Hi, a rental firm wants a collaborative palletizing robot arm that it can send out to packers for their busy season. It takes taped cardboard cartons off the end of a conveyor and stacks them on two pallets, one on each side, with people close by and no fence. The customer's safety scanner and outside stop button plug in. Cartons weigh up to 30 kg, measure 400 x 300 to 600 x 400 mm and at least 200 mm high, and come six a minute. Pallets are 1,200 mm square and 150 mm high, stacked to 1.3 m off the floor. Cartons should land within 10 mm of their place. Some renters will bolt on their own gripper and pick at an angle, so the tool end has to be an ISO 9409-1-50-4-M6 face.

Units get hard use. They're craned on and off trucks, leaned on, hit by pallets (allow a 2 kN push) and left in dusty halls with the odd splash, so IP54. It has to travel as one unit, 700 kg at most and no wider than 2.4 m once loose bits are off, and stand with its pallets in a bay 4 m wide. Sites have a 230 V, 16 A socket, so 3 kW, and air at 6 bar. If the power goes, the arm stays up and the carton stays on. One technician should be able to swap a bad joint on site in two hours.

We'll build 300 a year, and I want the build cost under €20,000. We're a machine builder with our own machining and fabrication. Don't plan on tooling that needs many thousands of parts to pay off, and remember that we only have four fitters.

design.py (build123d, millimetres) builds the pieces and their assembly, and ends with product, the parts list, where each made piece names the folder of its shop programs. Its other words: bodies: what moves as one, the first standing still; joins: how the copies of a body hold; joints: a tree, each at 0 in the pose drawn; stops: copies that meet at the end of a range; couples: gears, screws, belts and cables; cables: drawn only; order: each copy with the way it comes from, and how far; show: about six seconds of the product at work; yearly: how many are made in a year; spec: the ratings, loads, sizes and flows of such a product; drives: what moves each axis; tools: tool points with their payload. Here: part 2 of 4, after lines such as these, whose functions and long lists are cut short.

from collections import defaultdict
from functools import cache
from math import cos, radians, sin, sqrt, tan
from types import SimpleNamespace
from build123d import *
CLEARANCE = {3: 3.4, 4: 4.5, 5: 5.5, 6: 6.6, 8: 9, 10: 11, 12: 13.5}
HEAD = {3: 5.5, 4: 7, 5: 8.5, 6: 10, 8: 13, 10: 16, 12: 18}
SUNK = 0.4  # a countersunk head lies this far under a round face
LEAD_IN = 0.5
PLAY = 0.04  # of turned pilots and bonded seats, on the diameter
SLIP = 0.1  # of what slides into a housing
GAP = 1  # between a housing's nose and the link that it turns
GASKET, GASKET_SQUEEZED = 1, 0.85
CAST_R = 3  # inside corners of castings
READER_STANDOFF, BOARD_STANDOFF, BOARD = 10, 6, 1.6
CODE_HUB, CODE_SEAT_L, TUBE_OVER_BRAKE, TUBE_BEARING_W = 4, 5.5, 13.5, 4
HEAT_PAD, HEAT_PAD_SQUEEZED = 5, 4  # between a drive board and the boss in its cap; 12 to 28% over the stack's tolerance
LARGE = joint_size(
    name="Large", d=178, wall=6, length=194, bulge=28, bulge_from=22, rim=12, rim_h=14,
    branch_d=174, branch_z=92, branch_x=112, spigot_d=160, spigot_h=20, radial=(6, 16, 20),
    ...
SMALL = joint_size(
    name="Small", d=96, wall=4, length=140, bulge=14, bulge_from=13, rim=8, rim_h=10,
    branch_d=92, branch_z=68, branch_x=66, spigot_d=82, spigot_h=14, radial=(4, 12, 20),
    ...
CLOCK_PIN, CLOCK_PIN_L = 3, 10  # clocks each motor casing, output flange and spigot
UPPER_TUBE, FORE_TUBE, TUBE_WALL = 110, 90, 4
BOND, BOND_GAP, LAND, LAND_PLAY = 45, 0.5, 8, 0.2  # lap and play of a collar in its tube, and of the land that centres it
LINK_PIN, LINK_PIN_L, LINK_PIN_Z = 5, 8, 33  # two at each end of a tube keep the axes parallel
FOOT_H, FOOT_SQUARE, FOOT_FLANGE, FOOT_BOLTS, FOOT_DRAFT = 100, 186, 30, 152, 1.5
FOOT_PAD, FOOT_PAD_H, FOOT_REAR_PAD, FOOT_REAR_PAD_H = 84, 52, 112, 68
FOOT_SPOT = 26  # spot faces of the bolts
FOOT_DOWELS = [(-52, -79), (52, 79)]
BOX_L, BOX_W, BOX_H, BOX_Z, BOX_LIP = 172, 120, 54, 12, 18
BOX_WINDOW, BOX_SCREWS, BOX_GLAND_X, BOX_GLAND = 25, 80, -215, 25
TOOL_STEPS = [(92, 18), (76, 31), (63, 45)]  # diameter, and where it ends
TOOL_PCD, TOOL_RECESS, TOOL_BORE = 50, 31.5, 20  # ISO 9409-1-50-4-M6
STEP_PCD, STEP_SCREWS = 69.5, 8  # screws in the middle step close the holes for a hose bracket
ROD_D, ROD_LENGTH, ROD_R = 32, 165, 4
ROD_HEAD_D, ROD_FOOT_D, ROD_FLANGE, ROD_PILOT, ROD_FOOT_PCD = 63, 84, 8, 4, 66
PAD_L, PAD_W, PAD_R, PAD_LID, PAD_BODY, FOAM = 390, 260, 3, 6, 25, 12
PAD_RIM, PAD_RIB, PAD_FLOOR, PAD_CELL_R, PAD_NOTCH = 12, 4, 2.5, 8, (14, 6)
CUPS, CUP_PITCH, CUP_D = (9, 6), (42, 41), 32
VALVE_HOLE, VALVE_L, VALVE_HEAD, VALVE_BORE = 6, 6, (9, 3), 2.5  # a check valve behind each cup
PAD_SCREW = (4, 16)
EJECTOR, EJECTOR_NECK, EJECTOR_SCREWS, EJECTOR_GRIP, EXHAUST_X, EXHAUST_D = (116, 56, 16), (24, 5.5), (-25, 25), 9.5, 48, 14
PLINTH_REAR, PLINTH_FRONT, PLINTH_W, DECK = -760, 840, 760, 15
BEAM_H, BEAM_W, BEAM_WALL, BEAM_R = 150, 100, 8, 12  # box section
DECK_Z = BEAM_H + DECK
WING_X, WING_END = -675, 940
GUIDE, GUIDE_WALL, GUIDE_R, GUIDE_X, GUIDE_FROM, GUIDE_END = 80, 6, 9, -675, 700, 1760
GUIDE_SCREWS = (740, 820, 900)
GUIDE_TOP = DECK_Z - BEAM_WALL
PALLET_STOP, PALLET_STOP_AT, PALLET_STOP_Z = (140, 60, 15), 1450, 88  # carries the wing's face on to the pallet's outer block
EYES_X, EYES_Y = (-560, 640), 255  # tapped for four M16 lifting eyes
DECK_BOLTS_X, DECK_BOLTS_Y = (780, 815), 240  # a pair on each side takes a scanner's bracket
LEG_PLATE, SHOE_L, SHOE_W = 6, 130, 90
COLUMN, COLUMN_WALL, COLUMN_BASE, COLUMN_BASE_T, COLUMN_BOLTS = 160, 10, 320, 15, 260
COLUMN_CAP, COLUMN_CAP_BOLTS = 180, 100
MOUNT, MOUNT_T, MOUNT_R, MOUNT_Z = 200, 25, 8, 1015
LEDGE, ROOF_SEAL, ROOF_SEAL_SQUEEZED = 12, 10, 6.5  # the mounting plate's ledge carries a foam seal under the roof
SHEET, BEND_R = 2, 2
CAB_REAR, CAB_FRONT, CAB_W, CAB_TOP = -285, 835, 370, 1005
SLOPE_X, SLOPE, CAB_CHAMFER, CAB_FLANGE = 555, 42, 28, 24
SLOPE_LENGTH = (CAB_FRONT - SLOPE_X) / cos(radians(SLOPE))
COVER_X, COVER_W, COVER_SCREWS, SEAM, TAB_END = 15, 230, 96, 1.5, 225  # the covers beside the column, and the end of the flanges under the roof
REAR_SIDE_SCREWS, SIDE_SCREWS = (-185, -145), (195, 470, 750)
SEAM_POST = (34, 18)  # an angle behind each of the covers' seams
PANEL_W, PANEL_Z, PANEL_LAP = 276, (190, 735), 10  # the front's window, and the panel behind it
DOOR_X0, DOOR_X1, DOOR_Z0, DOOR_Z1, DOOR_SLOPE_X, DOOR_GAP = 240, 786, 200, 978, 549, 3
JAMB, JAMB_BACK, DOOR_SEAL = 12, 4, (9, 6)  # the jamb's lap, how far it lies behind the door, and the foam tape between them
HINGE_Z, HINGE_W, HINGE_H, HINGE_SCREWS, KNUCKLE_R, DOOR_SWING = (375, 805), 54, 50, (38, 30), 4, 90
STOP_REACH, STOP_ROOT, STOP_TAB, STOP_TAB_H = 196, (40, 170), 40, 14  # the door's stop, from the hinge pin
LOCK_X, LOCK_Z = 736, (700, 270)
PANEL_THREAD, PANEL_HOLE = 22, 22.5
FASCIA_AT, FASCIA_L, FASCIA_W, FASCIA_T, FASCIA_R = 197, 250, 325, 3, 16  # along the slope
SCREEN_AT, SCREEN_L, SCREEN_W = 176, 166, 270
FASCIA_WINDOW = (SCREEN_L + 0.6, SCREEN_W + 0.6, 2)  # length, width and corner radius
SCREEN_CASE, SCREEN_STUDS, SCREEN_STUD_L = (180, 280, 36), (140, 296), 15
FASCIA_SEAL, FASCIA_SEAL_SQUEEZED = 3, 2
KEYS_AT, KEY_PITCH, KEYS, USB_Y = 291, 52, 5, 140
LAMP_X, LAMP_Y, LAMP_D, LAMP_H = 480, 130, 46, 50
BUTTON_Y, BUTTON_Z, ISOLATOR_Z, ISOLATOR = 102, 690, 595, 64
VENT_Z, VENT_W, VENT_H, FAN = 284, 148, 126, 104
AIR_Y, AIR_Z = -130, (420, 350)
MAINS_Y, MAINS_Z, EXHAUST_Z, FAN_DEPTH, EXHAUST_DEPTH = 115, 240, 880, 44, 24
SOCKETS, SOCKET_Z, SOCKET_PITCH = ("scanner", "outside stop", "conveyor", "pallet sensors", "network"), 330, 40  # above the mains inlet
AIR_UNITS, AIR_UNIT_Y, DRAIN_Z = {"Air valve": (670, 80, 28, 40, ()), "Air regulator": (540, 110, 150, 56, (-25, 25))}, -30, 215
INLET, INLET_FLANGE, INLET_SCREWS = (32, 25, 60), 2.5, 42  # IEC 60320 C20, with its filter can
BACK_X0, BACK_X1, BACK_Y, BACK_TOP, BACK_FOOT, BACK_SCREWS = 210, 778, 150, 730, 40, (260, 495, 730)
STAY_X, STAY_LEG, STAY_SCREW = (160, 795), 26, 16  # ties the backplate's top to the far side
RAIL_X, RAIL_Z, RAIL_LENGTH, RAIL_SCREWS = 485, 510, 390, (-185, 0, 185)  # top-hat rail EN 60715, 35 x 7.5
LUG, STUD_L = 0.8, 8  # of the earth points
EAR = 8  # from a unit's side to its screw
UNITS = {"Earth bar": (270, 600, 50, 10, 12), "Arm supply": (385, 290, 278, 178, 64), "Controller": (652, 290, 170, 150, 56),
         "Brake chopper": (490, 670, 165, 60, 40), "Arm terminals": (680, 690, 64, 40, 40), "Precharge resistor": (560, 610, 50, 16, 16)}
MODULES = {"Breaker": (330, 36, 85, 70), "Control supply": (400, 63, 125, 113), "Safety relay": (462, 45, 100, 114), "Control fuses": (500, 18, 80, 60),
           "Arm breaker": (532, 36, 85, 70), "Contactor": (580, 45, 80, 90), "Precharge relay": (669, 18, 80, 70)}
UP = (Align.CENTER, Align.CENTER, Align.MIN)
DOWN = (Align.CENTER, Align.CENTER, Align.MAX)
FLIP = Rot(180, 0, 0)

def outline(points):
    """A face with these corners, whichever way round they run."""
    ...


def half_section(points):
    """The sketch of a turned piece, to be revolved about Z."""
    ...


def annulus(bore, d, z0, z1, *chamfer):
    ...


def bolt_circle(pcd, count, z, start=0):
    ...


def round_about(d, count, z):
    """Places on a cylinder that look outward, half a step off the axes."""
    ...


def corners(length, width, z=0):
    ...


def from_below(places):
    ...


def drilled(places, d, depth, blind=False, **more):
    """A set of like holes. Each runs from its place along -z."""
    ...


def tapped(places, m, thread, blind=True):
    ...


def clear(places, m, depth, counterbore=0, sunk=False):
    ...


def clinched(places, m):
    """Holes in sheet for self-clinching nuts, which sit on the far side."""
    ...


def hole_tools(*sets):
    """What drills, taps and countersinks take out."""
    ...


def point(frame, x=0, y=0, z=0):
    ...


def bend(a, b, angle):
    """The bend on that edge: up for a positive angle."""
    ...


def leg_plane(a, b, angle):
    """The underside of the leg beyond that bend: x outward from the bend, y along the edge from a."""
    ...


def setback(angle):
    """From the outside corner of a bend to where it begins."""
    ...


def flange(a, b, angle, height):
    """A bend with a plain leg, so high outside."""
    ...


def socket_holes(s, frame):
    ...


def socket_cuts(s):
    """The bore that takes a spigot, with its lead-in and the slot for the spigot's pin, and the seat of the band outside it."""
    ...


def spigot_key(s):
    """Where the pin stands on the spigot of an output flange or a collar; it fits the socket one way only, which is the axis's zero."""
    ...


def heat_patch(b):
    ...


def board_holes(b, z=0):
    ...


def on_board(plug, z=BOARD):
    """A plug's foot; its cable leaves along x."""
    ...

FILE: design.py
def make_brake_disc(s):
    with BuildPart() as disc:
        revolve(annulus(s.brake_seat, s.brake_seat + 6, s.brake_z + 1, s.brake_z + 11, 0.2), Axis.Z)
        revolve(annulus(s.brake_seat + 2, s.brake_pcd - 8, s.brake_z + 3, s.brake_z + 6), Axis.Z)
    return disc.part


def motor_disc_screw(s):
    """Set screws hold both code discs, so that brake, bearings and gear come off for service."""
    return tapped([Pos(s.code_seat / 2 + CODE_HUB, 0, s.brake_end + 2.4) * Rot(0, 90, 0)], 3, CODE_HUB + 0.5, blind=False)


def output_disc_screw(s):
    return tapped([Pos((s.tube_d + PLAY) / 2 + CODE_HUB, 0, s.tube_end - 2.3) * Rot(0, 90, 0)], 3, CODE_HUB + 0.5, blind=False)


def make_motor_code_disc(s):
    z, top, bore, r = s.brake_end, s.reader_z - 1, s.code_seat / 2, s.code_d / 2
    with BuildPart() as disc:
        revolve(half_section([(bore, z, 0.3), (bore + CODE_HUB, z), (bore + CODE_HUB, z + 4.3), (r, z + 4.3), (r, top), (r - 4.5, top),
                              (r - 4.5, s.shaft_end), (bore, s.shaft_end)]), Axis.Z)
        add(hole_tools(motor_disc_screw(s)), mode=Mode.SUBTRACT)
    return disc.part


def make_output_code_disc(s):
    z, top, bore, r = s.shaft_end + 1, s.reader_z - 1, (s.tube_d + PLAY) / 2, s.code_d / 2 - 5.5
    with BuildPart() as disc:
        revolve(half_section([(bore, z, 0.3), (r, z), (r, top), (bore + CODE_HUB, top), (bore + CODE_HUB, s.tube_end), (bore, s.tube_end)]), Axis.Z)
        add(hole_tools(output_disc_screw(s)), mode=Mode.SUBTRACT)
    return disc.part


def make_reader(b):
    """Reads both code discs. Its header, and the socket that this enters under the drive board, are one block"""
    with BuildPart() as reader:
        revolve(annulus(b.hole, b.pcd + 9, 0, BOARD), Axis.Z)
        add(hole_tools(drilled(board_holes(b, BOARD), 3.2, BOARD)), mode=Mode.SUBTRACT)
        with Locations(on_board(b.header)):
            Box(*b.header[2:5], align=UP)
    return reader.part


def make_heat_pad(b):
    patch = heat_patch(b)
    with BuildPart() as pad:
        extrude(patch, HEAT_PAD)
    return pad.part


CLIP_W, CLIP_WALL = 6, 1


def clip_screw(b, z=0):
    return board_holes(b, z)[1]


def make_harness_clip(b):
    """Under one of the board's screws; it holds the twisting harness clear of the board, and keeps the twist out of the plug."""
    x, y, _ = point(clip_screw(b))
    with BuildPart() as clip:
        with BuildSketch(Plane.XZ.offset(-y)):
            with Locations((x - CLIP_W / 2, 0)):
                Rectangle(CLIP_W / 2 - x, CLIP_WALL, align=(Align.MIN, Align.MIN))
            Rectangle(b.harness / 2, b.level, align=(Align.CENTER, Align.MIN))
            with Locations((0, b.level)):
                Circle(b.harness / 2 + CLIP_WALL)
                Circle(b.harness / 2, mode=Mode.SUBTRACT)
        extrude(amount=CLIP_W / 2, both=True)
        add(hole_tools(clear([clip_screw(b, CLIP_WALL)], 3, CLIP_WALL)), mode=Mode.SUBTRACT)
    return clip.part


def make_plug(size):
    """A soldered socket and the keyed, latched plug that pulls out of it, as one piece"""
    length, width, height = size[2:5]
    with BuildPart() as plug:
        Box(length, width, height - 1, align=UP)
        Box(length * 0.6, width * 0.4, height, align=UP)
    return plug.part


def make_inline(bore, d, length):
    """What sits in the run of a tube or a cable: a union, a connector, a fuse holder."""
    with BuildPart() as inline:
        revolve(annulus(bore, d, -length / 2, length / 2, 0.5), Axis.Z)
    return inline.part


def standoff_thread(length):
    return min(length - 1, 6.5)


def make_standoff(length):
    with BuildPart() as standoff:
        with BuildSketch():
            RegularPolygon(2.5, 6, major_radius=False)
        extrude(amount=length)
        Cylinder(1.5, 5, align=DOWN)
        add(hole_tools(drilled([Pos(0, 0, length)], 3, standoff_thread(length))), mode=Mode.SUBTRACT)
    return standoff.part


# ================================================================ links, foot and tool
def collar_wall(c):
    s = c.joint
    return round(s.radial[1] + SUNK - (s.band_d - s.spigot_d) / 2 + 1)


def collar_profile(c):
    s = c.joint
    spigot, stub, inside, front = (s.spigot_d - SLIP) / 2, c.tube / 2 - TUBE_WALL - BOND_GAP / 2, s.spigot_d / 2 - collar_wall(c), -GAP - s.spigot_h
    land, bore = c.tube / 2 - TUBE_WALL - LAND_PLAY / 2, min(stub - 4, inside - 1)
    return [(inside, front, LEAD_IN), (spigot, front, LEAD_IN), (spigot, 0), (s.branch_d / 2, 0, LEAD_IN), (s.branch_d / 2, c.rim),
            (c.tube / 2 + (3 if s is not SMALL else 0), c.rise),
            (land, c.rise), (land, c.rise + LAND), (stub, c.rise + LAND + 1), (stub, c.rise + BOND, 1), (bore, c.rise + BOND, LEAD_IN), (bore, c.rise - 6), (inside, 0)]


def link_pins(d, z):
    return [at * Rot(0, 90, 0) for at in bolt_circle(d, 2, z, 90)]


def collar_holes(c):
    """All are drilled in one jig, which sets the cross pins square to the spigot's key."""
    s, stub = c.joint, c.tube - 2 * TUBE_WALL - BOND_GAP
    bore = min(r for r, *_ in collar_profile(c))
    return [tapped(round_about(s.spigot_d, s.radial[2], -GAP - s.spigot_h / 2), s.radial[0], collar_wall(c) + 0.5, blind=False),
            drilled([spigot_key(s)], CLOCK_PIN, collar_wall(c) + 0.5, reamed=True),
            drilled(link_pins(stub, c.rise + LINK_PIN_Z), LINK_PIN, stub / 2 - bore + 0.5, reamed=True)]


def make_collar(c):
    with BuildPart() as collar:
        revolve(half_section(collar_profile(c)), Axis.Z)
        add(hole_tools(*collar_holes(c)), mode=Mode.SUBTRACT)
    return collar.part


def tube_holes(d, length):
    return [drilled(link_pins(d, LINK_PIN_Z) + link_pins(d, length - LINK_PIN_Z), LINK_PIN, TUBE_WALL + 0.5, reamed=True)]


def make_link_tube(d, length):
    with BuildPart() as tube:
        with BuildSketch():
            Circle(d / 2)
            Circle(d / 2 - TUBE_WALL, mode=Mode.SUBTRACT)
        extrude(amount=length)
        add(hole_tools(*tube_holes(d, length)), mode=Mode.SUBTRACT)
    return tube.part


FOOT_REAR = Pos(-FOOT_SQUARE / 2, 0, BOX_Z + BOX_H / 2) * Rot(0, -90, 0)  # the face that carries the entry box


def foot_skin(stock=0):
    """Barrel, square flange and pads, drafted from the underside."""
    draft = tan(radians(FOOT_DRAFT))
    with BuildPart() as skin:
        with BuildSketch():
            RectangleRounded(FOOT_SQUARE, FOOT_SQUARE, 6)
        extrude(amount=FOOT_FLANGE + 1.5, taper=FOOT_DRAFT)
        Cone(LARGE.branch_d / 2 + FOOT_H * draft, LARGE.branch_d / 2 - stock * draft, FOOT_H + stock, align=UP)
        with BuildSketch():
            RectangleRounded(FOOT_PAD, FOOT_SQUARE + 3, 4)
        extrude(amount=FOOT_PAD_H, taper=FOOT_DRAFT)
        with BuildSketch():
            with Locations((-FOOT_SQUARE / 4 - 2, 0)):
                RectangleRounded(FOOT_SQUARE / 2 + 4, FOOT_REAR_PAD, 4)
        extrude(amount=FOOT_REAR_PAD_H, taper=FOOT_DRAFT)
        fillet([e for e in skin.edges().filter_by(GeomType.CIRCLE) if e.radius > LARGE.throat_d / 2 and 1 < e.center().Z < FOOT_H - 1], CAST_R)
    return skin.part


def foot_holes():
    return [clear(corners(FOOT_BOLTS, FOOT_BOLTS, FOOT_FLANGE), 12, FOOT_FLANGE),
            drilled(from_below([Pos(*xy) for xy in FOOT_DOWELS]), 8.02, 12, True, reamed=True),
            socket_holes(LARGE, Pos(0, 0, FOOT_H)), tapped([FOOT_REAR * Pos(0, y) for y in (-BOX_SCREWS / 2, BOX_SCREWS / 2)], 6, 12)]


def make_foot():
    with BuildPart() as foot:
        add(foot_skin())
        split(bisect_by=Plane.YZ.offset(-FOOT_SQUARE / 2), keep=Keep.TOP)
        Cylinder(LARGE.throat_d / 2, FOOT_H, align=UP, mode=Mode.SUBTRACT)
        add([Pos(0, 0, FOOT_H) * cut for cut in socket_cuts(LARGE)], mode=Mode.SUBTRACT)
        with Locations(*corners(FOOT_BOLTS, FOOT_BOLTS, FOOT_FLANGE)):
            Cylinder(FOOT_SPOT / 2, 3, align=UP, mode=Mode.SUBTRACT)
        add(hole_tools(*foot_holes(), drilled([FOOT_REAR], BOX_WINDOW, 22)), mode=Mode.SUBTRACT)
    return foot.part


def box_screws(inset=0):
    """On the lid's sides and end, from the foot's pad and the box's underside."""
    z = BOX_LIP - 6
    return [*[Pos(-x, side * (BOX_W / 2 - inset), z) * Rot(-90 * side, 0, 0) for x in (20, BOX_L - 22) for side in (1, -1)],
            *[Pos(inset - BOX_L, side * BOX_SCREWS / 2, z) * Rot(0, -90, 0) for side in (1, -1)]]


def box_tray_holes():
    return [clinched(box_screws(SHEET), 3)]


def make_box_tray():
    """The entry box's floor, with the wall that is screwed to the foot at x = 0."""
    back = setback(90)
    x0, x1, y = -BOX_L + SHEET + back, -back, BOX_W / 2 - SHEET - back
    with BuildPart() as tray:
        extrude(outline([(x0, -y), (x1, -y), (x1, y), (x0, y)]), SHEET)
        add(flange((x1, -y + 2), (x1, y - 2), 90, BOX_H - SHEET - 0.5) + flange((x0, y - 2), (x0, -y + 2), 90, BOX_LIP))
        add(flange((x0 + 2, -y), (x1 - 2, -y), 90, BOX_LIP) + flange((x1 - 2, y), (x0 + 2, y), 90, BOX_LIP))
        wall = Pos(0, 0, BOX_H / 2) * Rot(0, 90, 0)
        add(hole_tools(drilled([wall], BOX_WINDOW + 1.5, SHEET), clear([wall * Pos(0, side * BOX_SCREWS / 2) for side in (1, -1)], 6, SHEET),
                       drilled([Pos(BOX_GLAND_X + FOOT_SQUARE / 2, 0, SHEET)], BOX_GLAND, SHEET), *box_tray_holes()), mode=Mode.SUBTRACT)
    return tray.part


def make_box_lid():
    back = setback(90)
    x0, y = -BOX_L + back, BOX_W / 2 - back
    with BuildPart() as lid:
        extrude(outline([(x0, -y), (0, -y), (0, y), (x0, y)]), SHEET)
        add(flange((x0, y - 2), (x0, -y + 2), -90, BOX_H))
        add(flange((x0 + 2, -y), (0, -y), -90, BOX_H) + flange((0, y), (x0 + 2, y), -90, BOX_H))
        add(hole_tools(clear([Pos(0, 0, SHEET - BOX_H) * at for at in box_screws()], 3, SHEET)), mode=Mode.SUBTRACT)
    return lid.part


TOOL_FACE = TOOL_STEPS[-1][1]


def tool_flange_profile():
    """z runs from the wrist to the tool's face."""
    s, ((d0, z0), (d1, z1), (d2, z2)) = SMALL, TOOL_STEPS
    return [(s.spigot_d / 2, 0, LEAD_IN), (s.band_d / 2, 0), (s.band_d / 2, s.band_seat), (d0 / 2, s.band_seat), (d0 / 2, z0, 1.5), (d1 / 2, z0),
            (d1 / 2, z1, 0.3), (d2 / 2, z1), (d2 / 2, z2, 1),
            (TOOL_RECESS / 2, z2, LEAD_IN), (TOOL_RECESS / 2, z2 - 6), (TOOL_BORE / 2, z2 - 6), (TOOL_BORE / 2, z1 - 6), (d2 / 2, z1 - 6),
            (d2 / 2, s.spigot_h), (s.spigot_d / 2, s.spigot_h)]


def tool_flange_holes():
    return [tapped(bolt_circle(TOOL_PCD, 4, TOOL_FACE, 45), 6, 11), drilled([Pos(TOOL_PCD / 2, 0, TOOL_FACE)], 6, 7, True, reamed=True),
            tapped(bolt_circle(STEP_PCD, STEP_SCREWS, TOOL_STEPS[1][1], 180 / STEP_SCREWS), 3, 7), socket_holes(SMALL, FLIP)]


def make_tool_flange():
    with BuildPart() as tool:
        revolve(half_section(tool_flange_profile()), Axis.Z)
        add(FLIP * socket_cuts(SMALL)[-1], mode=Mode.SUBTRACT)
        add(hole_tools(*tool_flange_holes()), mode=Mode.SUBTRACT)
    return tool.part


def rod_holes():
    """In the head, for the tool flange's screws and dowel; in the foot, for the pad's screws, and to let the driver through to the head's."""
    return [clear(from_below(bolt_circle(TOOL_PCD, 4, 0, 45)), 6, ROD_FLANGE), drilled([Pos(TOOL_PCD / 2, 0) * FLIP], 6.1, ROD_FLANGE),
            tapped(bolt_circle(ROD_FOOT_PCD, 6, ROD_LENGTH, 30), 5, ROD_FLANGE, blind=False),
            drilled(bolt_circle(TOOL_PCD, 4, ROD_LENGTH, 45), 7, ROD_FLANGE)]


def make_rod():
    """Turned in one piece with both its flanges, since it bends at every pick. z runs from the tool flange to the pad."""
    pilot, bore, head, foot, neck = (TOOL_RECESS - PLAY) / 2, TOOL_BORE / 2, ROD_HEAD_D / 2, ROD_FOOT_D / 2, ROD_D / 2
    low, end = ROD_LENGTH - ROD_FLANGE, ROD_LENGTH + ROD_PILOT
    with BuildPart() as rod:
        revolve(half_section([(bore, -ROD_PILOT, 1), (pilot, -ROD_PILOT, LEAD_IN), (pilot, 0), (head, 0, LEAD_IN), (head, ROD_FLANGE),
                              (neck, ROD_FLANGE), (neck, low), (foot, low), (foot, ROD_LENGTH), (pilot, ROD_LENGTH), (pilot, end, LEAD_IN),
                              (bore, end, 1)]), Axis.Z)
        fillet([e for e in rod.edges().filter_by(GeomType.CIRCLE) if abs(e.radius - neck) < 0.01], ROD_R)
        add(hole_tools(*rod_holes()), mode=Mode.SUBTRACT)
    return rod.part


PAD_RIBS = (1.5 * CUP_PITCH[0], CUP_PITCH[1])  # the ribs' distance from the middle


def pad_screws(z):
    x, y = (PAD_L - PAD_RIM) / 2, (PAD_W - PAD_RIM) / 2
    return [Pos(i, j, z) for i in (-x, -PAD_RIBS[0], PAD_RIBS[0], x)
            for j in (-y, y)] + [Pos(i, j, z) for i in (-x, x) for j in (-PAD_RIBS[1], PAD_RIBS[1])]


def pad_cups(z):
    return [Pos((i - (CUPS[0] - 1) / 2) * CUP_PITCH[0], (j - (CUPS[1] - 1) / 2) * CUP_PITCH[1], z) for j in range(CUPS[1]) for i in range(CUPS[0])]


def pad_cells():
    """The nine vacuum chambers: x0, y0, x1, y1."""
    def spans(size, rib):
        edge, half = size / 2 - PAD_RIM, PAD_RIB / 2
        return [(-edge, -rib - half), (-rib + half, rib - half), (rib + half, edge)]
    return [(x0, y0, x1, y1) for y0, y1 in spans(PAD_W, PAD_RIBS[1]) for x0, x1 in spans(PAD_L, PAD_RIBS[0])]


def pad_notches():
    """Where the ribs are cut down to join the chambers: x, y, and whether the air crosses along x."""
    return [(i * PAD_RIBS[0], 0, True) for i in (-1, 1)] + [(i * 2 * PAD_RIBS[0], j * PAD_RIBS[1], False) for i in (-1, 0, 1) for j in (-1, 1)]


def pad_body_holes():
    return [tapped(pad_screws(PAD_BODY), PAD_SCREW[0], PAD_SCREW[1] - PAD_LID + 1.5),
            drilled(from_below(pad_cups(0)), VALVE_HOLE, PAD_FLOOR, reamed=True)]


def make_pad_body():
    with BuildPart() as body:
        with BuildSketch():
            RectangleRounded(PAD_L, PAD_W, PAD_R)
        extrude(amount=PAD_BODY)
        with BuildSketch(Plane.XY.offset(PAD_FLOOR)):
            for x0, y0, x1, y1 in pad_cells():
                with Locations(((x0 + x1) / 2, (y0 + y1) / 2)):
                    RectangleRounded(x1 - x0, y1 - y0, PAD_CELL_R)
        extrude(amount=PAD_BODY, mode=Mode.SUBTRACT)
        with Locations(*[Pos(x, y, PAD_BODY) * Rot(0, 0, 0 if along_x else 90) for x, y, along_x in pad_notches()]):
            Box(PAD_RIB + 2, *PAD_NOTCH, align=DOWN, mode=Mode.SUBTRACT)
        add(hole_tools(*pad_body_holes()), mode=Mode.SUBTRACT)
    return body.part


def pad_lid_holes():
    """The body's screws go in from above, so that it comes off with its foam whole."""
    return [clear(pad_screws(PAD_LID), PAD_SCREW[0], PAD_LID, sunk=True),
            tapped([Pos(x, y, PAD_LID) for x, y in ejector_screws()], 4, PAD_LID, blind=False),
            clear(bolt_circle(ROD_FOOT_PCD, 6, PAD_LID, 30), 5, PAD_LID), drilled([Pos(EXHAUST_X, 0, PAD_LID)], EXHAUST_D, PAD_LID)]


def ejector_screws():
    return [(x, 0) for x in EJECTOR_SCREWS]


def make_pad_lid():
    with BuildPart() as lid:
        with BuildSketch():
            RectangleRounded(PAD_L, PAD_W, PAD_R)
            Circle(TOOL_RECESS / 2 + 0.1, mode=Mode.SUBTRACT)
        extrude(amount=PAD_LID)
        add(hole_tools(*pad_lid_holes()), mode=Mode.SUBTRACT)
    return lid.part


def make_pad_gasket():
    """Seals the rim and the ejector's face, and bears on the ribs"""
    with BuildPart() as gasket:
        with BuildSketch():
            RectangleRounded(PAD_L - 0.6, PAD_W - 0.6, PAD_R)
            Circle(TOOL_BORE / 2, mode=Mode.SUBTRACT)
            with Locations((EXHAUST_X, 0)):
                Circle(EXHAUST_D / 2, mode=Mode.SUBTRACT)
            with PolarLocations(ROD_FOOT_PCD / 2, 6, 30):
                Circle(HEAD[5] / 2 + 0.25, mode=Mode.SUBTRACT)
        extrude(amount=GASKET)
        add(hole_tools(clear(pad_screws(GASKET) + [Pos(x, y, GASKET) for x, y in ejector_screws()], 4, GASKET)), mode=Mode.SUBTRACT)
    return gasket.part


def make_foam():
    with BuildPart() as foam:
        with BuildSketch():
            RectangleRounded(PAD_L - 6, PAD_W - 6, PAD_R)
            with Locations(*pad_cups(0)):
                Circle(CUP_D / 2, mode=Mode.SUBTRACT)
        extrude(amount=FOAM)
    return foam.part


def make_ejector():
    """Hangs under the lid by a neck between the rod's screws, with its air inlet under the rod, its exhaust under the lid's hole,
    and below it the port through which it sucks and blows off"""
    with BuildPart() as ejector:
        Box(EJECTOR[0], *EJECTOR_NECK, align=DOWN)
        Cylinder(TOOL_RECESS / 2 + 3, EJECTOR_NECK[1], align=DOWN)
        with Locations((0, 0, -EJECTOR[2])):
            Box(*EJECTOR[:2], EJECTOR[2] - EJECTOR_NECK[1], align=UP)
        add(hole_tools(clear(from_below([Pos(x, y, -EJECTOR[2]) for x, y in ejector_screws()]), 4, EJECTOR[2], counterbore=EJECTOR[2] - EJECTOR_GRIP),
                       drilled([Pos(EXHAUST_X, 0), Pos(0, 0, -EJECTOR[2]) * FLIP], EXHAUST_D, 8)), mode=Mode.SUBTRACT)
    return ejector.part


def make_check_valve():
    """Pushed into the pad's floor from its cup. Its ball, which shuts an uncovered cup off, isn't drawn"""
    r, head, bore = (VALVE_HOLE + 0.08) / 2, VALVE_HEAD[0] / 2, VALVE_BORE / 2
    with BuildPart() as valve:
        revolve(half_section([(bore, -VALVE_HEAD[1]), (head, -VALVE_HEAD[1], LEAD_IN), (head, 0), (r, 0), (r, VALVE_L, LEAD_IN), (bore, VALVE_L)]), Axis.Z)
    return valve.part


# ================================================================ plinth, guides and pedestal
def box_section(w, h, wall, r):
    with BuildSketch() as shape:
        RectangleRounded(w, h, r)
        RectangleRounded(w - 2 * wall, h - 2 * wall, max(r - wall, 0.5), mode=Mode.SUBTRACT)
    return shape.sketch


def vent_hole():
    """Lets a welded hollow breathe; on the face that looks inward"""
    return [drilled([Pos(0, BEAM_W / 2) * Rot(-90, 0, 0)], 6, BEAM_WALL)]


def make_beam(length, mitred):
    """A plinth beam along x, so long outside; a mitred one has its long side at -y."""
    cut_back = BEAM_W * mitred
    with BuildPart() as beam:
        extrude(Plane.YZ * box_section(BEAM_W, BEAM_H, BEAM_WALL, BEAM_R), length / 2 + 1, both=True)
        plan = [(-length / 2 - mitred, -BEAM_W / 2 - 1), (length / 2 + mitred, -BEAM_W / 2 - 1), (length / 2 - cut_back - mitred, BEAM_W / 2 + 1),
                (cut_back + mitred - length / 2, BEAM_W / 2 + 1)]
        extrude(outline(plan), BEAM_H, both=True, mode=Mode.INTERSECT)
        add(hole_tools(*vent_hole()), mode=Mode.SUBTRACT)
    return beam.part


def column_bolts(z):
    return [Pos(i * COLUMN_BOLTS / 2, j * COLUMN_BOLTS / 2, z) for i in (-1, 0, 1) for j in (-1, 0, 1) if i or j]


def cabinet_screws(z):
    along = (REAR_SIDE_SCREWS[0], COVER_X - COVER_SCREWS, COVER_X + COVER_SCREWS, *SIDE_SCREWS)
    return [Pos(x, side * (CAB_W / 2 + CAB_FLANGE - 9), z) for side in (-1, 1) for x in along]


def backplate_screws(z):
    return [Pos(x, BACK_Y - BACK_FOOT + 14, z) for x in BACK_SCREWS]


def deck_bolts(z):
    return [Pos(x, side * DECK_BOLTS_Y, z) for x in DECK_BOLTS_X for side in (1, -1)]


def deck_holes():
    eyes = [Pos(x, side * EYES_Y, DECK) for x in EYES_X for side in (1, -1)]
    return [tapped(column_bolts(DECK), 12, DECK, blind=False), tapped(eyes, 16, DECK, blind=False),
            tapped(deck_bolts(DECK), 10, DECK, blind=False),
            tapped(cabinet_screws(DECK) + backplate_screws(DECK), 6, DECK, blind=False)]


def make_deck():
    with BuildPart() as deck:
        with BuildSketch():
            with Locations(((PLINTH_REAR + PLINTH_FRONT) / 2, 0)):
                RectangleRounded(PLINTH_FRONT - PLINTH_REAR, PLINTH_W, 3)
        extrude(amount=DECK)
        add(hole_tools(*deck_holes()), mode=Mode.SUBTRACT)
    return deck.part


def wing_holes():
    return [clear([Pos(y, 0, BEAM_W / 2) for y in GUIDE_SCREWS], 6, BEAM_WALL)]

def make_wing():
    """x runs outward from the station's middle, here and in the guide."""
    with BuildPart() as wing:
        extrude(Plane.YZ.offset(PLINTH_W / 2) * box_section(BEAM_H, BEAM_W, BEAM_WALL, BEAM_R), WING_END - LEG_PLATE - PLINTH_W / 2)
        add(hole_tools(*wing_holes()), mode=Mode.SUBTRACT)
    return wing.part


def make_wing_plate():
    """Closes a wing's end round the guide."""
    with BuildPart() as plate:
        with BuildSketch():
            RectangleRounded(BEAM_H, BEAM_W, BEAM_R)
            with Locations((0, BEAM_W / 2 - BEAM_WALL - GUIDE / 2)):
                RectangleRounded(GUIDE + 1.5, GUIDE + 1.5, GUIDE_R, mode=Mode.SUBTRACT)
        extrude(amount=LEG_PLATE)
    return plate.part


def make_pallet_stop():
    """Stands out from the guide as far as the wing does, with a ramp at each end."""
    root, face, out = PALLET_STOP[0] / 2, PALLET_STOP[1] / 2, (BEAM_H - GUIDE) / 2
    with BuildPart() as stop:
        extrude(outline([(0, -root), (3, -root), (out, -face), (out, face), (3, root), (0, root)]), PALLET_STOP[2])
    return stop.part


def guide_holes():
    return [tapped([Pos(y, 0, GUIDE / 2) for y in GUIDE_SCREWS], 6, GUIDE_WALL, blind=False)]


def make_guide():
    with BuildPart() as guide:
        extrude(Plane.YZ.offset(GUIDE_FROM) * box_section(GUIDE, GUIDE, GUIDE_WALL, GUIDE_R), GUIDE_END - GUIDE_FROM)
        add(hole_tools(*guide_holes()), mode=Mode.SUBTRACT)
    return guide.part


POST_H = GUIDE_TOP - GUIDE - LEG_PLATE


def make_post(size, wall, r, height):
    with BuildPart() as post:
        extrude(box_section(size, size, wall, r), height)
    return post.part


def make_plate(length, width, thickness, r, holes=()):
    with BuildPart() as plate:
        with BuildSketch():
            RectangleRounded(length, width, r)
        extrude(amount=thickness)
        if holes:
            add(hole_tools(*holes), mode=Mode.SUBTRACT)
    return plate.part


def make_leg_plate():
    return make_plate(GUIDE_TOP - LEG_PLATE, GUIDE, LEG_PLATE, 2)


def make_shoe():
    """With a hole for a floor anchor, and one that vents the post."""
    return make_plate(SHOE_W + LEG_PLATE, SHOE_L, LEG_PLATE, 5,
                      [drilled([Pos(0, y, LEG_PLATE) for y in (-SHOE_L / 2 + 20, SHOE_L / 2 - 20)], 13, LEG_PLATE)])


COLUMN_H = MOUNT_Z - MOUNT_T - DECK_Z - 2 * COLUMN_BASE_T


def make_column_base():
    return make_plate(COLUMN_BASE, COLUMN_BASE, COLUMN_BASE_T, 15,
                      [drilled(column_bolts(COLUMN_BASE_T), 15, COLUMN_BASE_T), drilled([Pos(0, 0, COLUMN_BASE_T)], 60, COLUMN_BASE_T)])


def column_cap_holes():
    return [tapped(corners(COLUMN_CAP_BOLTS, COLUMN_CAP_BOLTS, COLUMN_BASE_T), 12, COLUMN_BASE_T, blind=False)]


def make_column_cap():
    return make_plate(COLUMN_CAP, COLUMN_CAP, COLUMN_BASE_T, 25, column_cap_holes())


def mount_holes():
    """The plate is machined by itself, and bolted on the welded column."""
    return [tapped(corners(FOOT_BOLTS, FOOT_BOLTS, MOUNT_T), 12, MOUNT_T, blind=False),
            drilled([Pos(*xy, MOUNT_T) for xy in FOOT_DOWELS], 8, 12, True, reamed=True),
            clear(corners(COLUMN_CAP_BOLTS, COLUMN_CAP_BOLTS, MOUNT_T), 12, MOUNT_T, counterbore=13)]


LEDGE_H = CAB_TOP - SHEET - ROOF_SEAL_SQUEEZED - (MOUNT_Z - MOUNT_T)


def make_mounting_plate():
    with BuildPart() as plate:
        for grow, height in ((0, MOUNT_T), (LEDGE, LEDGE_H)):
            with BuildSketch():
                RectangleRounded(MOUNT + 2 * grow, MOUNT + 2 * grow, MOUNT_R + grow)
            extrude(amount=height)
        add(hole_tools(*mount_holes()), mode=Mode.SUBTRACT)
    return plate.part


def make_roof_seal():
    """Foam tape round the mounting plate; it closes the gap in which the column sways"""
    with BuildPart() as seal:
        extrude(box_section(MOUNT + 2 * LEDGE, MOUNT + 2 * LEDGE, LEDGE, MOUNT_R + LEDGE), ROOF_SEAL)
    return seal.part


# ================================================================ cabinet
def upright(y):
    """A sheet that stands along the cabinet: its x and y are the station's x and z, and it is thick toward -y."""
    return Location(Plane(origin=(0, y, 0), x_dir=(1, 0, 0), z_dir=(0, -1, 0)))


def slope_z(x, under=0):
    """The height of the sloped face, or of a plane so far under it."""
    return CAB_TOP - (x - SLOPE_X) * tan(radians(SLOPE)) - under / cos(radians(SLOPE))


SIDE_START, SIDE_END = COVER_X + COVER_W / 2 + SEAM, CAB_FRONT - CAB_CHAMFER - 1.5
REAR_SIDE_START, REAR_SIDE_END = CAB_REAR + CAB_CHAMFER + setback(45), COVER_X - COVER_W / 2 - SEAM
ON_SLOPE = Pos(SLOPE_X, 0, CAB_TOP) * Rot(0, SLOPE, 0)  # x down the slope
ON_FASCIA = ON_SLOPE * Pos(0, 0, FASCIA_SEAL_SQUEEZED + FASCIA_T)
ON_FRONT = Location(Plane(origin=(CAB_FRONT, 0, 0), x_dir=(0, 1, 0), z_dir=(1, 0, 0)))  # x across, y up
ON_PANEL = ON_FRONT * Pos(0, 0, -SHEET)
ON_REAR = Location(Plane(origin=(CAB_REAR, 0, 0), x_dir=(0, -1, 0), z_dir=(-1, 0, 0)))
ON_DOOR = upright(-CAB_W / 2)
HINGE_X, JAMB_INSIDE = DOOR_X0 - DOOR_GAP / 2, 2 * SHEET + JAMB_BACK  # the jamb's back, from the door's outside


def door_outline(grow=0):
    x1, z1, a = DOOR_X1 + grow, DOOR_Z1 + grow, radians(SLOPE)
    knee = DOOR_SLOPE_X + grow * tan(a / 2)
    return [(DOOR_X0 - grow, DOOR_Z0 - grow), (x1, DOOR_Z0 - grow), (x1, z1 - (x1 - knee) * tan(a)), (knee, z1), (DOOR_X0 - grow, z1)]


SIDE_LOW, SIDE_TOP, TOP_SCREW = DECK_Z + setback(90), CAB_TOP - SHEET - setback(90), 14  # where a side's bends begin; its screws, from the outside


def side_flanges(near, x0, x1, top_end):
    """One turned outward on the deck, and one inward under the roof."""
    out = 90 if near else -90
    return flange((x0, SIDE_LOW), (x1, SIDE_LOW), out, CAB_FLANGE + SHEET) + flange((top_end, SIDE_TOP), (x0, SIDE_TOP), -out, CAB_FLANGE)


def side_holes(near, in_roof, in_deck):
    def place(x, z, out):
        return Pos(x, z, SHEET + out if near else -out) * Rot(-90, 0, 0)
    return [clinched([place(x, CAB_TOP - SHEET, -TOP_SCREW) for x in in_roof], 4),
            drilled([place(x, DECK_Z + SHEET, CAB_FLANGE - 9) for x in in_deck], 7, SHEET)]


def hinge_screws(side, z):
    """In the wall (-1) or in the door (1)."""
    return [Pos(HINGE_X + side * HINGE_SCREWS[0] / 2, level + k * HINGE_SCREWS[1] / 2, z) for level in HINGE_Z for k in (-1, 1)]


def stay_screws(side, z):
    """In the backplate (-1) or in the far side (1)."""
    return [Pos(x, BACK_TOP - SHEET / 2 + side * STAY_SCREW, z) for x in BACK_SCREWS]


def main_side_holes(near):
    nuts, in_deck = side_holes(near, SIDE_SCREWS[:1], SIDE_SCREWS)
    return [clinched(nuts.places + hinge_screws(-1, SHEET), 4), in_deck] if near else [nuts, in_deck, drilled(stay_screws(1, SHEET), 5, SHEET)]


def rear_side_holes(near):
    return side_holes(near, REAR_SIDE_SCREWS, REAR_SIDE_SCREWS[:1])


def cover_holes():
    return side_holes(True, (-COVER_SCREWS, COVER_SCREWS), (-COVER_SCREWS, COVER_SCREWS))


def make_side(near):
    """A side of the cabinet, ahead of the column; the near one has the doorway."""
    x0, step = SIDE_START, TAB_END + SHEET
    with BuildPart() as side:
        extrude(outline([(x0, SIDE_LOW), (SIDE_END, SIDE_LOW), (SIDE_END, slope_z(SIDE_END)), (SLOPE_X, CAB_TOP), (step, CAB_TOP), (step, SIDE_TOP),
                         (x0, SIDE_TOP)]), SHEET)
        add(side_flanges(near, x0, SIDE_END, TAB_END))
        add(hole_tools(*main_side_holes(near)), mode=Mode.SUBTRACT)
        if near:
            extrude(outline(door_outline(DOOR_GAP)), SHEET, mode=Mode.SUBTRACT)
    return side.part


def make_rear_side(near):
    """A side behind the column, with the chamfered rear corner."""
    x0, x1, inward = REAR_SIDE_START, REAR_SIDE_END, -45 if near else 45
    a, b, over = (x0, SIDE_TOP), (x0, SIDE_LOW), setback(90)
    wide, high = CAB_CHAMFER / cos(radians(45)) - setback(45), SIDE_TOP - SIDE_LOW + over
    with BuildPart() as side:
        extrude(outline([b, (x1, SIDE_LOW), (x1, SIDE_TOP), a]), SHEET)
        add([*side_flanges(near, x0 + 3, x1, x1), bend(a, b, inward)])
        extrude(leg_plane(a, b, inward) * outline([(0, -over), (wide, -over), (wide, high), (0, high)]), SHEET)
        add(hole_tools(*rear_side_holes(near)), mode=Mode.SUBTRACT)
    return side.part


def make_cover():
    """Unscrews beside the column, and opens the rear bay with its air units."""
    x = COVER_W / 2
    with BuildPart() as cover:
        extrude(outline([(-x, SIDE_LOW), (x, SIDE_LOW), (x, SIDE_TOP), (-x, SIDE_TOP)]), SHEET)
        add(side_flanges(True, -x, x, x))
        add(hole_tools(*cover_holes()), mode=Mode.SUBTRACT)
    return cover.part


def make_seam_post():
    """Spot-welded behind a side's edge, which it stiffens; the cover laps on it"""
    x, y = SEAM_POST[0] / 2, (SIDE_TOP - SIDE_LOW) / 2 - 1
    a, b = (x - setback(90), -y), (x - setback(90), y)
    with BuildPart() as post:
        extrude(outline([(-x, -y), a, b, (-x, y)]), SHEET)
        add(flange(a, b, 90, SEAM_POST[1]))
    return post.part


def roof_screws(z, along=(*REAR_SIDE_SCREWS, COVER_X - COVER_SCREWS, COVER_X + COVER_SCREWS, SIDE_SCREWS[0])):
    return [Pos(x, side * (CAB_W / 2 - TOP_SCREW), z) for side in (-1, 1) for x in along]


def key_places():
    return [Pos(KEYS_AT, (k - (KEYS - 1) / 2) * KEY_PITCH) for k in range(KEYS)]


def stud_places():
    return [Pos(SCREEN_AT, 0) * at for at in corners(*SCREEN_STUDS)]


AT_INLET, AT_DRAIN, AT_USB = ON_REAR * Pos(-MAINS_Y, MAINS_Z), ON_REAR * Pos(-AIR_UNIT_Y, DRAIN_Z), Pos(KEYS_AT, USB_Y)
AT_FAN, AT_EXHAUST = ON_PANEL * Pos(0, VENT_Z), ON_REAR * Pos(0, EXHAUST_Z)
AT_COUPLERS = [ON_REAR * Pos(-AIR_Y, z) for z in AIR_Z]
AT_SOCKETS = {name: ON_REAR * Pos(-MAINS_Y, SOCKET_Z + k * SOCKET_PITCH) for k, name in enumerate(SOCKETS)}
AT_AIR_UNITS = {name: ON_REAR * Pos(-AIR_UNIT_Y, size[0]) for name, size in AIR_UNITS.items()}


def air_unit_screws(name, z=0):
    _, w, h, _, knobs = AIR_UNITS[name]
    return [Pos(side * (w / 2 - EAR), (h / 2 - EAR) * bool(knobs), z) for side in (1, -1)]


def vent_screws(z=0):
    return corners(VENT_W - 16, VENT_H - 16, z)


def roof_holes():
    down = Pos(0, 0, SHEET - CAB_TOP)
    return [clinched([down * AT_INLET * Pos(side * INLET_SCREWS / 2, 0) for side in (1, -1)], 3),
            clinched([down * AT_EXHAUST * at for at in vent_screws()], 4)]


def make_roof():
    """Rear wall, roof and slope in one sheet, in the station's own coordinates but for its height."""
    y, x0, x1 = CAB_W / 2 - SHEET, CAB_REAR + setback(90), SLOPE_X - setback(SLOPE)
    run, clip = SLOPE_LENGTH - setback(SLOPE), CAB_CHAMFER - SHEET
    down, wall = Pos(0, 0, SHEET - CAB_TOP), CAB_W / 2 - CAB_CHAMFER - 1.5
    half = [(x0, CAB_W / 2 - CAB_CHAMFER + setback(90)), (CAB_REAR + CAB_CHAMFER, CAB_W / 2), (TAB_END, CAB_W / 2), (TAB_END, y), (x1, y)]
    knobs = [AT_AIR_UNITS[name] * Pos(x, 0) for name, size in AIR_UNITS.items() for x in size[4]]
    in_the_wall = [down * at for at in (*AT_COUPLERS, *AT_SOCKETS.values(), AT_DRAIN, *knobs)]
    unit_screws_at = [down * AT_AIR_UNITS[name] * at for name in AIR_UNITS for at in air_unit_screws(name)]
    with BuildPart() as roof:
        extrude(outline(half + [(x, -side) for x, side in half[::-1]]), SHEET)
        add(flange((x0, wall), (x0, -wall), -90, CAB_TOP - DECK_Z))
        add(bend((x1, -y), (x1, y), -SLOPE))
        short = run - clip / cos(radians(SLOPE))
        extrude(leg_plane((x1, -y), (x1, y), -SLOPE) * outline([(0, 0), (short, 0), (run, clip), (run, 2 * y - clip), (short, 2 * y), (0, 2 * y)]),
                SHEET)
        with BuildSketch():
            RectangleRounded(MOUNT + 3, MOUNT + 3, MOUNT_R + 1.5)
        extrude(amount=SHEET, mode=Mode.SUBTRACT)
        with BuildSketch(down * ON_SLOPE * Pos(SCREEN_AT, 0)):
            RectangleRounded(SCREEN_CASE[0] + 1, SCREEN_CASE[1] + 1, 3)
        extrude(amount=-SHEET, mode=Mode.SUBTRACT)
        with BuildSketch(down * AT_EXHAUST):
            RectangleRounded(FAN + 1, FAN + 1, 3)
        extrude(amount=-SHEET, mode=Mode.SUBTRACT)
        with BuildSketch(down * AT_INLET):
            RectangleRounded(INLET[0] + 0.6, INLET[1] + 0.6, 3)
        extrude(amount=-SHEET, mode=Mode.SUBTRACT)
        keys = [down * ON_SLOPE * at for at in (*key_places(), AT_USB)]
        add(hole_tools(*roof_holes(), drilled([Pos(LAMP_X, side * LAMP_Y, SHEET) for side in (1, -1)] + keys + in_the_wall, PANEL_HOLE, SHEET),
                       clear([down * ON_SLOPE * at for at in stud_places()] + roof_screws(SHEET) + unit_screws_at, 4, SHEET),
                       drilled([Pos(BOX_GLAND_X, 0, SHEET)], BOX_GLAND + 1, SHEET)), mode=Mode.SUBTRACT)
    return roof.part


def panel_holes():
    return [clinched([Pos(0, VENT_Z) * at for at in vent_screws(SHEET)], 4)]


def make_front():
    """The front, with a chamfer bent back on each side up to the slope."""
    x, top = CAB_W / 2 - CAB_CHAMFER - setback(45), slope_z(CAB_FRONT) - SHEET * cos(radians(SLOPE))
    wide, high, rise = CAB_CHAMFER / cos(radians(45)) - setback(45), top - DECK_Z, CAB_CHAMFER * tan(radians(SLOPE)) - 0.3
    with BuildPart() as front:
        extrude(outline([(-x, DECK_Z), (x, DECK_Z), (x, top), (-x, top)]), SHEET)
        for a, b, leg in (((x, DECK_Z), (x, top), [(0, 0), (wide, 0), (wide, high + rise), (0, high)]),
                          ((-x, top), (-x, DECK_Z), [(0, high), (wide, high), (wide, -rise), (0, 0)])):
            add(bend(a, b, -45))
            extrude(leg_plane(a, b, -45) * outline(leg), SHEET)
        with BuildSketch():
            with Locations((0, sum(PANEL_Z) / 2)):
                RectangleRounded(PANEL_W, PANEL_Z[1] - PANEL_Z[0], 2)
        extrude(amount=SHEET, mode=Mode.SUBTRACT)
    return front.part


def make_front_panel():
    """Spot-welded behind the front's window; it carries two buttons, the isolator and the fan."""
    with BuildPart() as panel:
        with BuildSketch():
            with Locations((0, sum(PANEL_Z) / 2)):
                RectangleRounded(PANEL_W + 2 * PANEL_LAP, PANEL_Z[1] - PANEL_Z[0] + 2 * PANEL_LAP, 3)
            with Locations((0, VENT_Z)):
                RectangleRounded(FAN + 1, FAN + 1, 3, mode=Mode.SUBTRACT)
        extrude(amount=SHEET)
        add(hole_tools(drilled([Pos(-BUTTON_Y, BUTTON_Z, SHEET), Pos(BUTTON_Y, BUTTON_Z, SHEET), Pos(0, ISOLATOR_Z, SHEET)], PANEL_HOLE, SHEET),
                       *panel_holes()), mode=Mode.SUBTRACT)
    return panel.part


def door_holes():
    return [clinched(hinge_screws(1, SHEET), 4)]


def make_door():
    with BuildPart() as door:
        extrude(outline(door_outline()), SHEET)
        add(hole_tools(drilled([Pos(LOCK_X, z, SHEET) for z in LOCK_Z], PANEL_HOLE, SHEET), *door_holes()), mode=Mode.SUBTRACT)
    return door.part


def make_door_frame(inner, outer, thickness):
    """Runs all round the doorway, between these distances from the door's edge"""
    with BuildPart() as frame:
        extrude(outline(door_outline(outer)), thickness)
        extrude(outline(door_outline(inner)), thickness, mode=Mode.SUBTRACT)
    return frame.part


def make_jamb():
    return make_door_frame(-JAMB, DOOR_GAP + JAMB, SHEET)


def make_jamb_spacer():
    """Welded between wall and jamb. It leaves a gutter outside the seal."""
    return make_door_frame(DOOR_GAP, DOOR_GAP + JAMB, JAMB_BACK)


def make_door_seal():
    return make_door_frame(1 - JAMB, 1 - JAMB + DOOR_SEAL[0], DOOR_SEAL[1])


DOOR_RIB, DOOR_RIB_W, DOOR_RIB_H = 720, 60, 18


def make_door_rib():
    """A channel that stiffens the door"""
    x, y = DOOR_RIB_W / 2 - setback(90), DOOR_RIB / 2
    with BuildPart() as rib:
        extrude(outline([(-x, -y), (x, -y), (x, y), (-x, y)]), SHEET)
        add(flange((x, -y), (x, y), 90, DOOR_RIB_H) + flange((-x, y), (-x, -y), 90, DOOR_RIB_H))
    return rib.part


def make_door_stop():
    """Welded level behind the door's top, about the hinge pin; its tab meets the jamb, so that the hinges aren't levered"""
    inside, tab = KNUCKLE_R + SHEET, -KNUCKLE_R - JAMB_INSIDE
    a, b = (tab, STOP_REACH), (tab - STOP_TAB, STOP_REACH)
    with BuildPart() as stop:
        extrude(outline([(STOP_ROOT[0], inside), (STOP_ROOT[1], inside), (tab, STOP_REACH - 6), a, b]), SHEET)
        add(flange(a, b, 90, STOP_TAB_H))
    return stop.part


def fascia_holes():
    return [drilled([Pos(0, 0, FASCIA_T) * at for at in stud_places()], 4, FASCIA_T, reamed=True)]


def make_fascia():
    with BuildPart() as fascia:
        with BuildSketch():
            with Locations((FASCIA_AT, 0)):
                RectangleRounded(FASCIA_L, FASCIA_W, FASCIA_R)
            with Locations((SCREEN_AT, 0)):
                RectangleRounded(*FASCIA_WINDOW, mode=Mode.SUBTRACT)
            with Locations(*key_places(), AT_USB):
                Circle(PANEL_HOLE / 2, mode=Mode.SUBTRACT)
        extrude(amount=FASCIA_T)
        add(hole_tools(*fascia_holes()), mode=Mode.SUBTRACT)
    return fascia.part


def make_fascia_seal():
    """Seals the fascia to the roof, round each button, and to the screen's shoulder"""
    with BuildPart() as seal:
        with BuildSketch():
            with Locations((FASCIA_AT, 0)):
                RectangleRounded(FASCIA_L - 1, FASCIA_W - 1, FASCIA_R)
            with Locations((SCREEN_AT, 0)):
                RectangleRounded(SCREEN_L + 1, SCREEN_W + 1, 2, mode=Mode.SUBTRACT)
            with Locations(*key_places(), AT_USB):
                Circle(PANEL_HOLE / 2, mode=Mode.SUBTRACT)
            with Locations(*stud_places()):
                Circle(CLEARANCE[4] / 2, mode=Mode.SUBTRACT)
        extrude(amount=FASCIA_SEAL)
    return seal.part


def unit_screws(name, z=0):
    x, y, w, h, _ = UNITS[name]
    return [Pos(x + side * (w / 2 + EAR), y + side * (h / 2 - EAR) * (h > 100), z) for side in (-1, 1)]


def rail_screws(z=0):
    return [Pos(RAIL_X + x, RAIL_Z, z) for x in RAIL_SCREWS]


def backplate_holes():
    return [clinched([at for name in UNITS for at in unit_screws(name, SHEET)] + rail_screws(SHEET), 4)]


def make_backplate():
    """Carries the electrics"""
    back = setback(90)
    x0, x1, low = BACK_X0 + back, BACK_X1 - back, DECK_Z + back
    with BuildPart() as plate:
        extrude(outline([(x0, low), (x1, low), (x1, BACK_TOP), (x0, BACK_TOP)]), SHEET)
        add(flange((x0 + 2, low), (x1 - 2, low), 90, BACK_FOOT))
        add(flange((x1, low + 2), (x1, BACK_TOP), 90, 25) + flange((x0, BACK_TOP), (x0, low + 2), 90, 25))
        add(hole_tools(drilled([upright(BACK_Y + SHEET).inverse() * at for at in backplate_screws(DECK_Z + SHEET)], 7, SHEET),
                       drilled(stay_screws(-1, SHEET), 5, SHEET), *backplate_holes()), mode=Mode.SUBTRACT)
    return plate.part


STAY_AT = Pos(0, 0, BACK_TOP - SHEET)


def stay_holes():
    at_plate, at_wall = (STAY_AT.inverse() * upright(y) for y in (BACK_Y + SHEET, CAB_W / 2 - SHEET))
    return [clinched([at_plate * at for at in stay_screws(-1, 0)] + from_below([at_wall * at for at in stay_screws(1, 0)]), 4)]


def make_backplate_stay():
    """A Z between the backplate's top and the far side"""
    (x0, x1), y0, y1 = STAY_X, BACK_Y + SHEET + setback(90), CAB_W / 2 - SHEET - setback(90)
    with BuildPart() as stay:
        extrude(outline([(x0, y0), (x1, y0), (x1, y1), (x0, y1)]), SHEET)
        add(flange((x0, y0), (x1, y0), -90, STAY_LEG) + flange((x1, y1), (x0, y1), 90, STAY_LEG))
        add(hole_tools(*stay_holes()), mode=Mode.SUBTRACT)
    return stay.part


# ---------------------------------------------------------------- bought for the cabinet
def make_unit(name):
    """A case with two ears"""
    x, y, w, h, depth = UNITS[name]
    with BuildPart() as unit:
        with Locations((x, y)):
            Box(w, h, depth, align=UP)
            Box(w + 4 * EAR, h if h > 100 else 20, 2, align=UP)
        add(hole_tools(clear(unit_screws(name, 2), 4, 2)), mode=Mode.SUBTRACT)
    return unit.part


def air_unit_holes(name):
    return tapped(air_unit_screws(name), 4, 8)


def make_air_unit(name):
    """Lies behind z = 0; the regulator's knobs, for the shut-off and the pressure, are set from outside"""
    _, w, h, depth, knobs = AIR_UNITS[name]
    with BuildPart() as unit:
        Box(w, h, depth, align=DOWN)
        for x in knobs:
            with Locations((x, 0)):
                Cylinder(PANEL_THREAD / 2 - 0.5, 24, align=UP)
        add(hole_tools(air_unit_holes(name)), mode=Mode.SUBTRACT)
    return unit.part


def make_rail():
    half = [(0, 0), (13.5, 0), (13.5, 6.5), (17.5, 6.5), (17.5, 7.5), (12.5, 7.5), (12.5, 1), (0, 1)]
    with BuildPart() as rail:
        extrude(Plane.YZ * outline(half[1:-1] + [(-y, z) for y, z in half[-2:0:-1]]), RAIL_LENGTH / 2, both=True)
        add(hole_tools(clear([Pos(x, 0, 1) for x in RAIL_SCREWS], 4, 1)), mode=Mode.SUBTRACT)
    return rail.part


def make_module(name):
    """Its clip hooks round both flanges of the rail"""
    _, w, h, depth = MODULES[name]
    half = [(17.5, 7.5), (17.5, 6.5), (15.5, 6.5), (15.5, 4), (h / 2, 4), (h / 2, depth - 14), (22, depth - 14), (22, depth)]
    with BuildPart() as module:
        extrude(Plane.YZ * outline(half + [(-y, z) for y, z in half[::-1]]), w / 2, both=True)
    return module.part


def make_screen():
    """Its ears lie under the roof, and its shoulder is level with the roof's outside."""
    with BuildPart() as screen:
        with BuildSketch(Plane.XY.offset(SHEET)):
            RectangleRounded(*SCREEN_CASE[:2], 3)
        extrude(amount=-SHEET - SCREEN_CASE[2])
        Box(SCREEN_STUDS[0] + 16, SCREEN_STUDS[1] + 14, 2, align=DOWN)
        with BuildSketch():
            RectangleRounded(SCREEN_L, SCREEN_W, 2)
        extrude(amount=SHEET + FASCIA_SEAL_SQUEEZED + FASCIA_T)
        add(hole_tools(clear(corners(*SCREEN_STUDS), 4, 2)), mode=Mode.SUBTRACT)
    return screen.part


def panel_neck(length):
    """The lower half of the section of what is fixed in a 22 mm panel hole."""
    return [(PANEL_THREAD / 2, 0), (PANEL_THREAD / 2, -14), (9.5, -14), (9.5, -length), (0, -length)]


def make_button():
    with BuildPart() as button:
        revolve(half_section([(0, 3), (9, 3, 0.6), (9, 1.5), (10, 1.5), (10, 2.5), (12.5, 2.5, 1), (12.5, 0), *panel_neck(36)]), Axis.Z)
    return button.part


def make_signal_socket():
    """With the shroud of its M12 insert"""
    with BuildPart() as socket:
        revolve(half_section([(0, 9), (4.2, 9), (4.2, 2), (6, 2), (6, 10), (8, 10, 0.5), (8, 3), (12.5, 3, 1), (12.5, 0), *panel_neck(24)]), Axis.Z)
    return socket.part


def make_usb_socket():
    with BuildPart() as socket:
        revolve(half_section([(0, 1.5), (12.5, 1.5, 0.8), (12.5, 0), *panel_neck(28)]), Axis.Z)
        with Locations((0, 0, 1.5)):
            Box(5.2, 12.6, 10, align=DOWN, mode=Mode.SUBTRACT)
    return socket.part


def make_stop_button():
    with BuildPart() as button:
        revolve(half_section([(0, 13), (12.5, 13, 2.5), (12.5, 7), (9, 6), (9, 3), (12.5, 3, 1), (12.5, 0), *panel_neck(36)]), Axis.Z)
    return button.part


def make_lamp_base():
    with BuildPart() as base:
        revolve(half_section([(0, LAMP_H / 2), (LAMP_D / 2, LAMP_H / 2), (LAMP_D / 2, 0), *panel_neck(18)]), Axis.Z)
    return base.part


def make_lamp_dome():
    with BuildPart() as dome:
        Cylinder(LAMP_D / 2, LAMP_H / 2, align=UP)
        fillet(dome.edges().group_by(Axis.Z)[-1], LAMP_D / 2 - 3)
    return dome.part


def make_panel_nut():
    with BuildPart() as nut:
        with BuildSketch():
            RegularPolygon(13.5, 6, major_radius=False)
            Circle(PANEL_THREAD / 2, mode=Mode.SUBTRACT)
        extrude(amount=4)
    return nut.part


def make_isolator_plate():
    with BuildPart() as plate:
        with BuildSketch():
            RectangleRounded(ISOLATOR, ISOLATOR, 4)
        extrude(amount=10)
        Cylinder(PANEL_THREAD / 2, 12, align=DOWN)
        revolve(half_section([(0, 10), (4.1, 10), (4.1, 6), (7.1, 6), (7.1, -12), (0, -12)]), Axis.Z, mode=Mode.SUBTRACT)
    return plate.part


def make_isolator_knob():
    with BuildPart() as knob:
        Cylinder(26, 10, align=UP)
        with BuildSketch():
            RectangleRounded(14, 50, 4)
        extrude(amount=34)
        revolve(half_section([(0, 0), (4, 0), (4, -4), (7, -4), (7, -8), (3, -8), (3, -22), (0, -22)]), Axis.Z)  # spindle
    return knob.part


def make_isolator():
    """Its switch block, which screws onto the neck of its plate"""
    with BuildPart() as block:
        Box(44, 50, 46, align=DOWN)
        Cylinder(PANEL_THREAD / 2, 13, align=DOWN, mode=Mode.SUBTRACT)
    return block.part


def make_filter(depth):
    """The louvred housing of the filter fan, and of the exhaust filter."""
    with BuildPart() as housing:
        with BuildSketch():
            RectangleRounded(VENT_W, VENT_H, 3)
        extrude(amount=5)
        with BuildSketch():
            RectangleRounded(FAN, FAN, 4)
        extrude(amount=-depth)
        Cylinder(FAN / 2 - 4, depth, align=DOWN, mode=Mode.SUBTRACT)
        with GridLocations(0, 7, 1, 15):
            Box(VENT_W - 32, 3, 5, align=UP, mode=Mode.SUBTRACT)
        add(hole_tools(clear(vent_screws(5), 4, 5, counterbore=3)), mode=Mode.SUBTRACT)
    return housing.part


def make_mains_inlet():
    """A flange with three blades in a recess, and the filter's can behind it"""
    with BuildPart() as inlet:
        with BuildSketch():
            RectangleRounded(INLET_SCREWS + 12, INLET[1] + 9, 3)
        extrude(amount=INLET_FLANGE)
        with BuildSketch():
            RectangleRounded(*INLET[:2], 3)
        extrude(amount=-INLET[2])
        with BuildSketch(Plane.XY.offset(INLET_FLANGE)):
            RectangleRounded(INLET[0] - 3, INLET[1] - 4, 3)
        extrude(amount=-20, mode=Mode.SUBTRACT)
        with Locations((-6.5, -4, -18), (6.5, -4, -18), (0, 4, -18)):
            Box(5, 2, 15, align=UP)
        add(hole_tools(clear([Pos(side * INLET_SCREWS / 2, 0, INLET_FLANGE) for side in (1, -1)], 3, INLET_FLANGE)), mode=Mode.SUBTRACT)
    return inlet.part


def make_bush(d, grip):
    """Lines a hole that cables pass; four barbed fingers snap out behind the wall"""
    r, barb, tip = d / 2 - 0.1, -grip - 0.2, -grip - 3
    with BuildPart() as bush:
        revolve(half_section([(r - 1.1, 1.2, 0.5), (r + 2, 1.2), (r + 2, 0), (r, 0), (r, barb), (r + 0.6, barb), (r - 0.4, tip), (r - 1.1, tip)]),
                Axis.Z)
        with Locations(Pos(0, 0, tip), Pos(0, 0, tip) * Rot(0, 0, 90)):
            Box(d + 2, 3, 10.5, align=UP, mode=Mode.SUBTRACT)
    return bush.part


def make_weld_stud():
    """An earth stud, kept bare when the sheet is coated"""
    with BuildPart() as stud:
        revolve(half_section([(0, 0), (2.75, 0), (2.75, LUG), (2, LUG), (2, STUD_L, 0.4), (0, STUD_L)]), Axis.Z)
    return stud.part


def make_earth_lug():
    with BuildPart() as lug:
        with BuildSketch():
            Circle(4.5)
            Rectangle(4, 10, align=(Align.CENTER, Align.MIN))
            Circle(2.15, mode=Mode.SUBTRACT)
        extrude(amount=LUG)
        with Locations((0, 10.5, 2.4)):
            Cylinder(2.2, 7, rotation=(90, 0, 0))
    return lug.part


def make_lock_washer():
    with BuildPart() as washer:
        revolve(annulus(4.3, 8, 0, LUG), Axis.Z)
    return washer.part


def make_coupler():
    with BuildPart() as coupler:
        with BuildSketch():
            RegularPolygon(13.5, 6, major_radius=False)
        extrude(amount=7)
        revolve(half_section([(2.5, 46), (5, 46, 1), (5, 36), (3.8, 35), (3.8, 32), (6, 31), (6, 20), (8, 20), (8, 0),
                              *panel_neck(20)[:-1], (2.5, -20)]), Axis.Z)
    return coupler.part


def make_air_outlet():
    """A socket whose poppet shuts it when no hose is on."""
    with BuildPart() as outlet:
        with BuildSketch():
            RegularPolygon(13.5, 6, major_radius=False)
            Circle(7, mode=Mode.SUBTRACT)
        extrude(amount=7)
        revolve(half_section([(0, 24), (4.5, 24), (4.5, 46), (7, 46, 1), (7, 30), (8, 29), (8, 0), *panel_neck(20)]), Axis.Z)
    return outlet.part
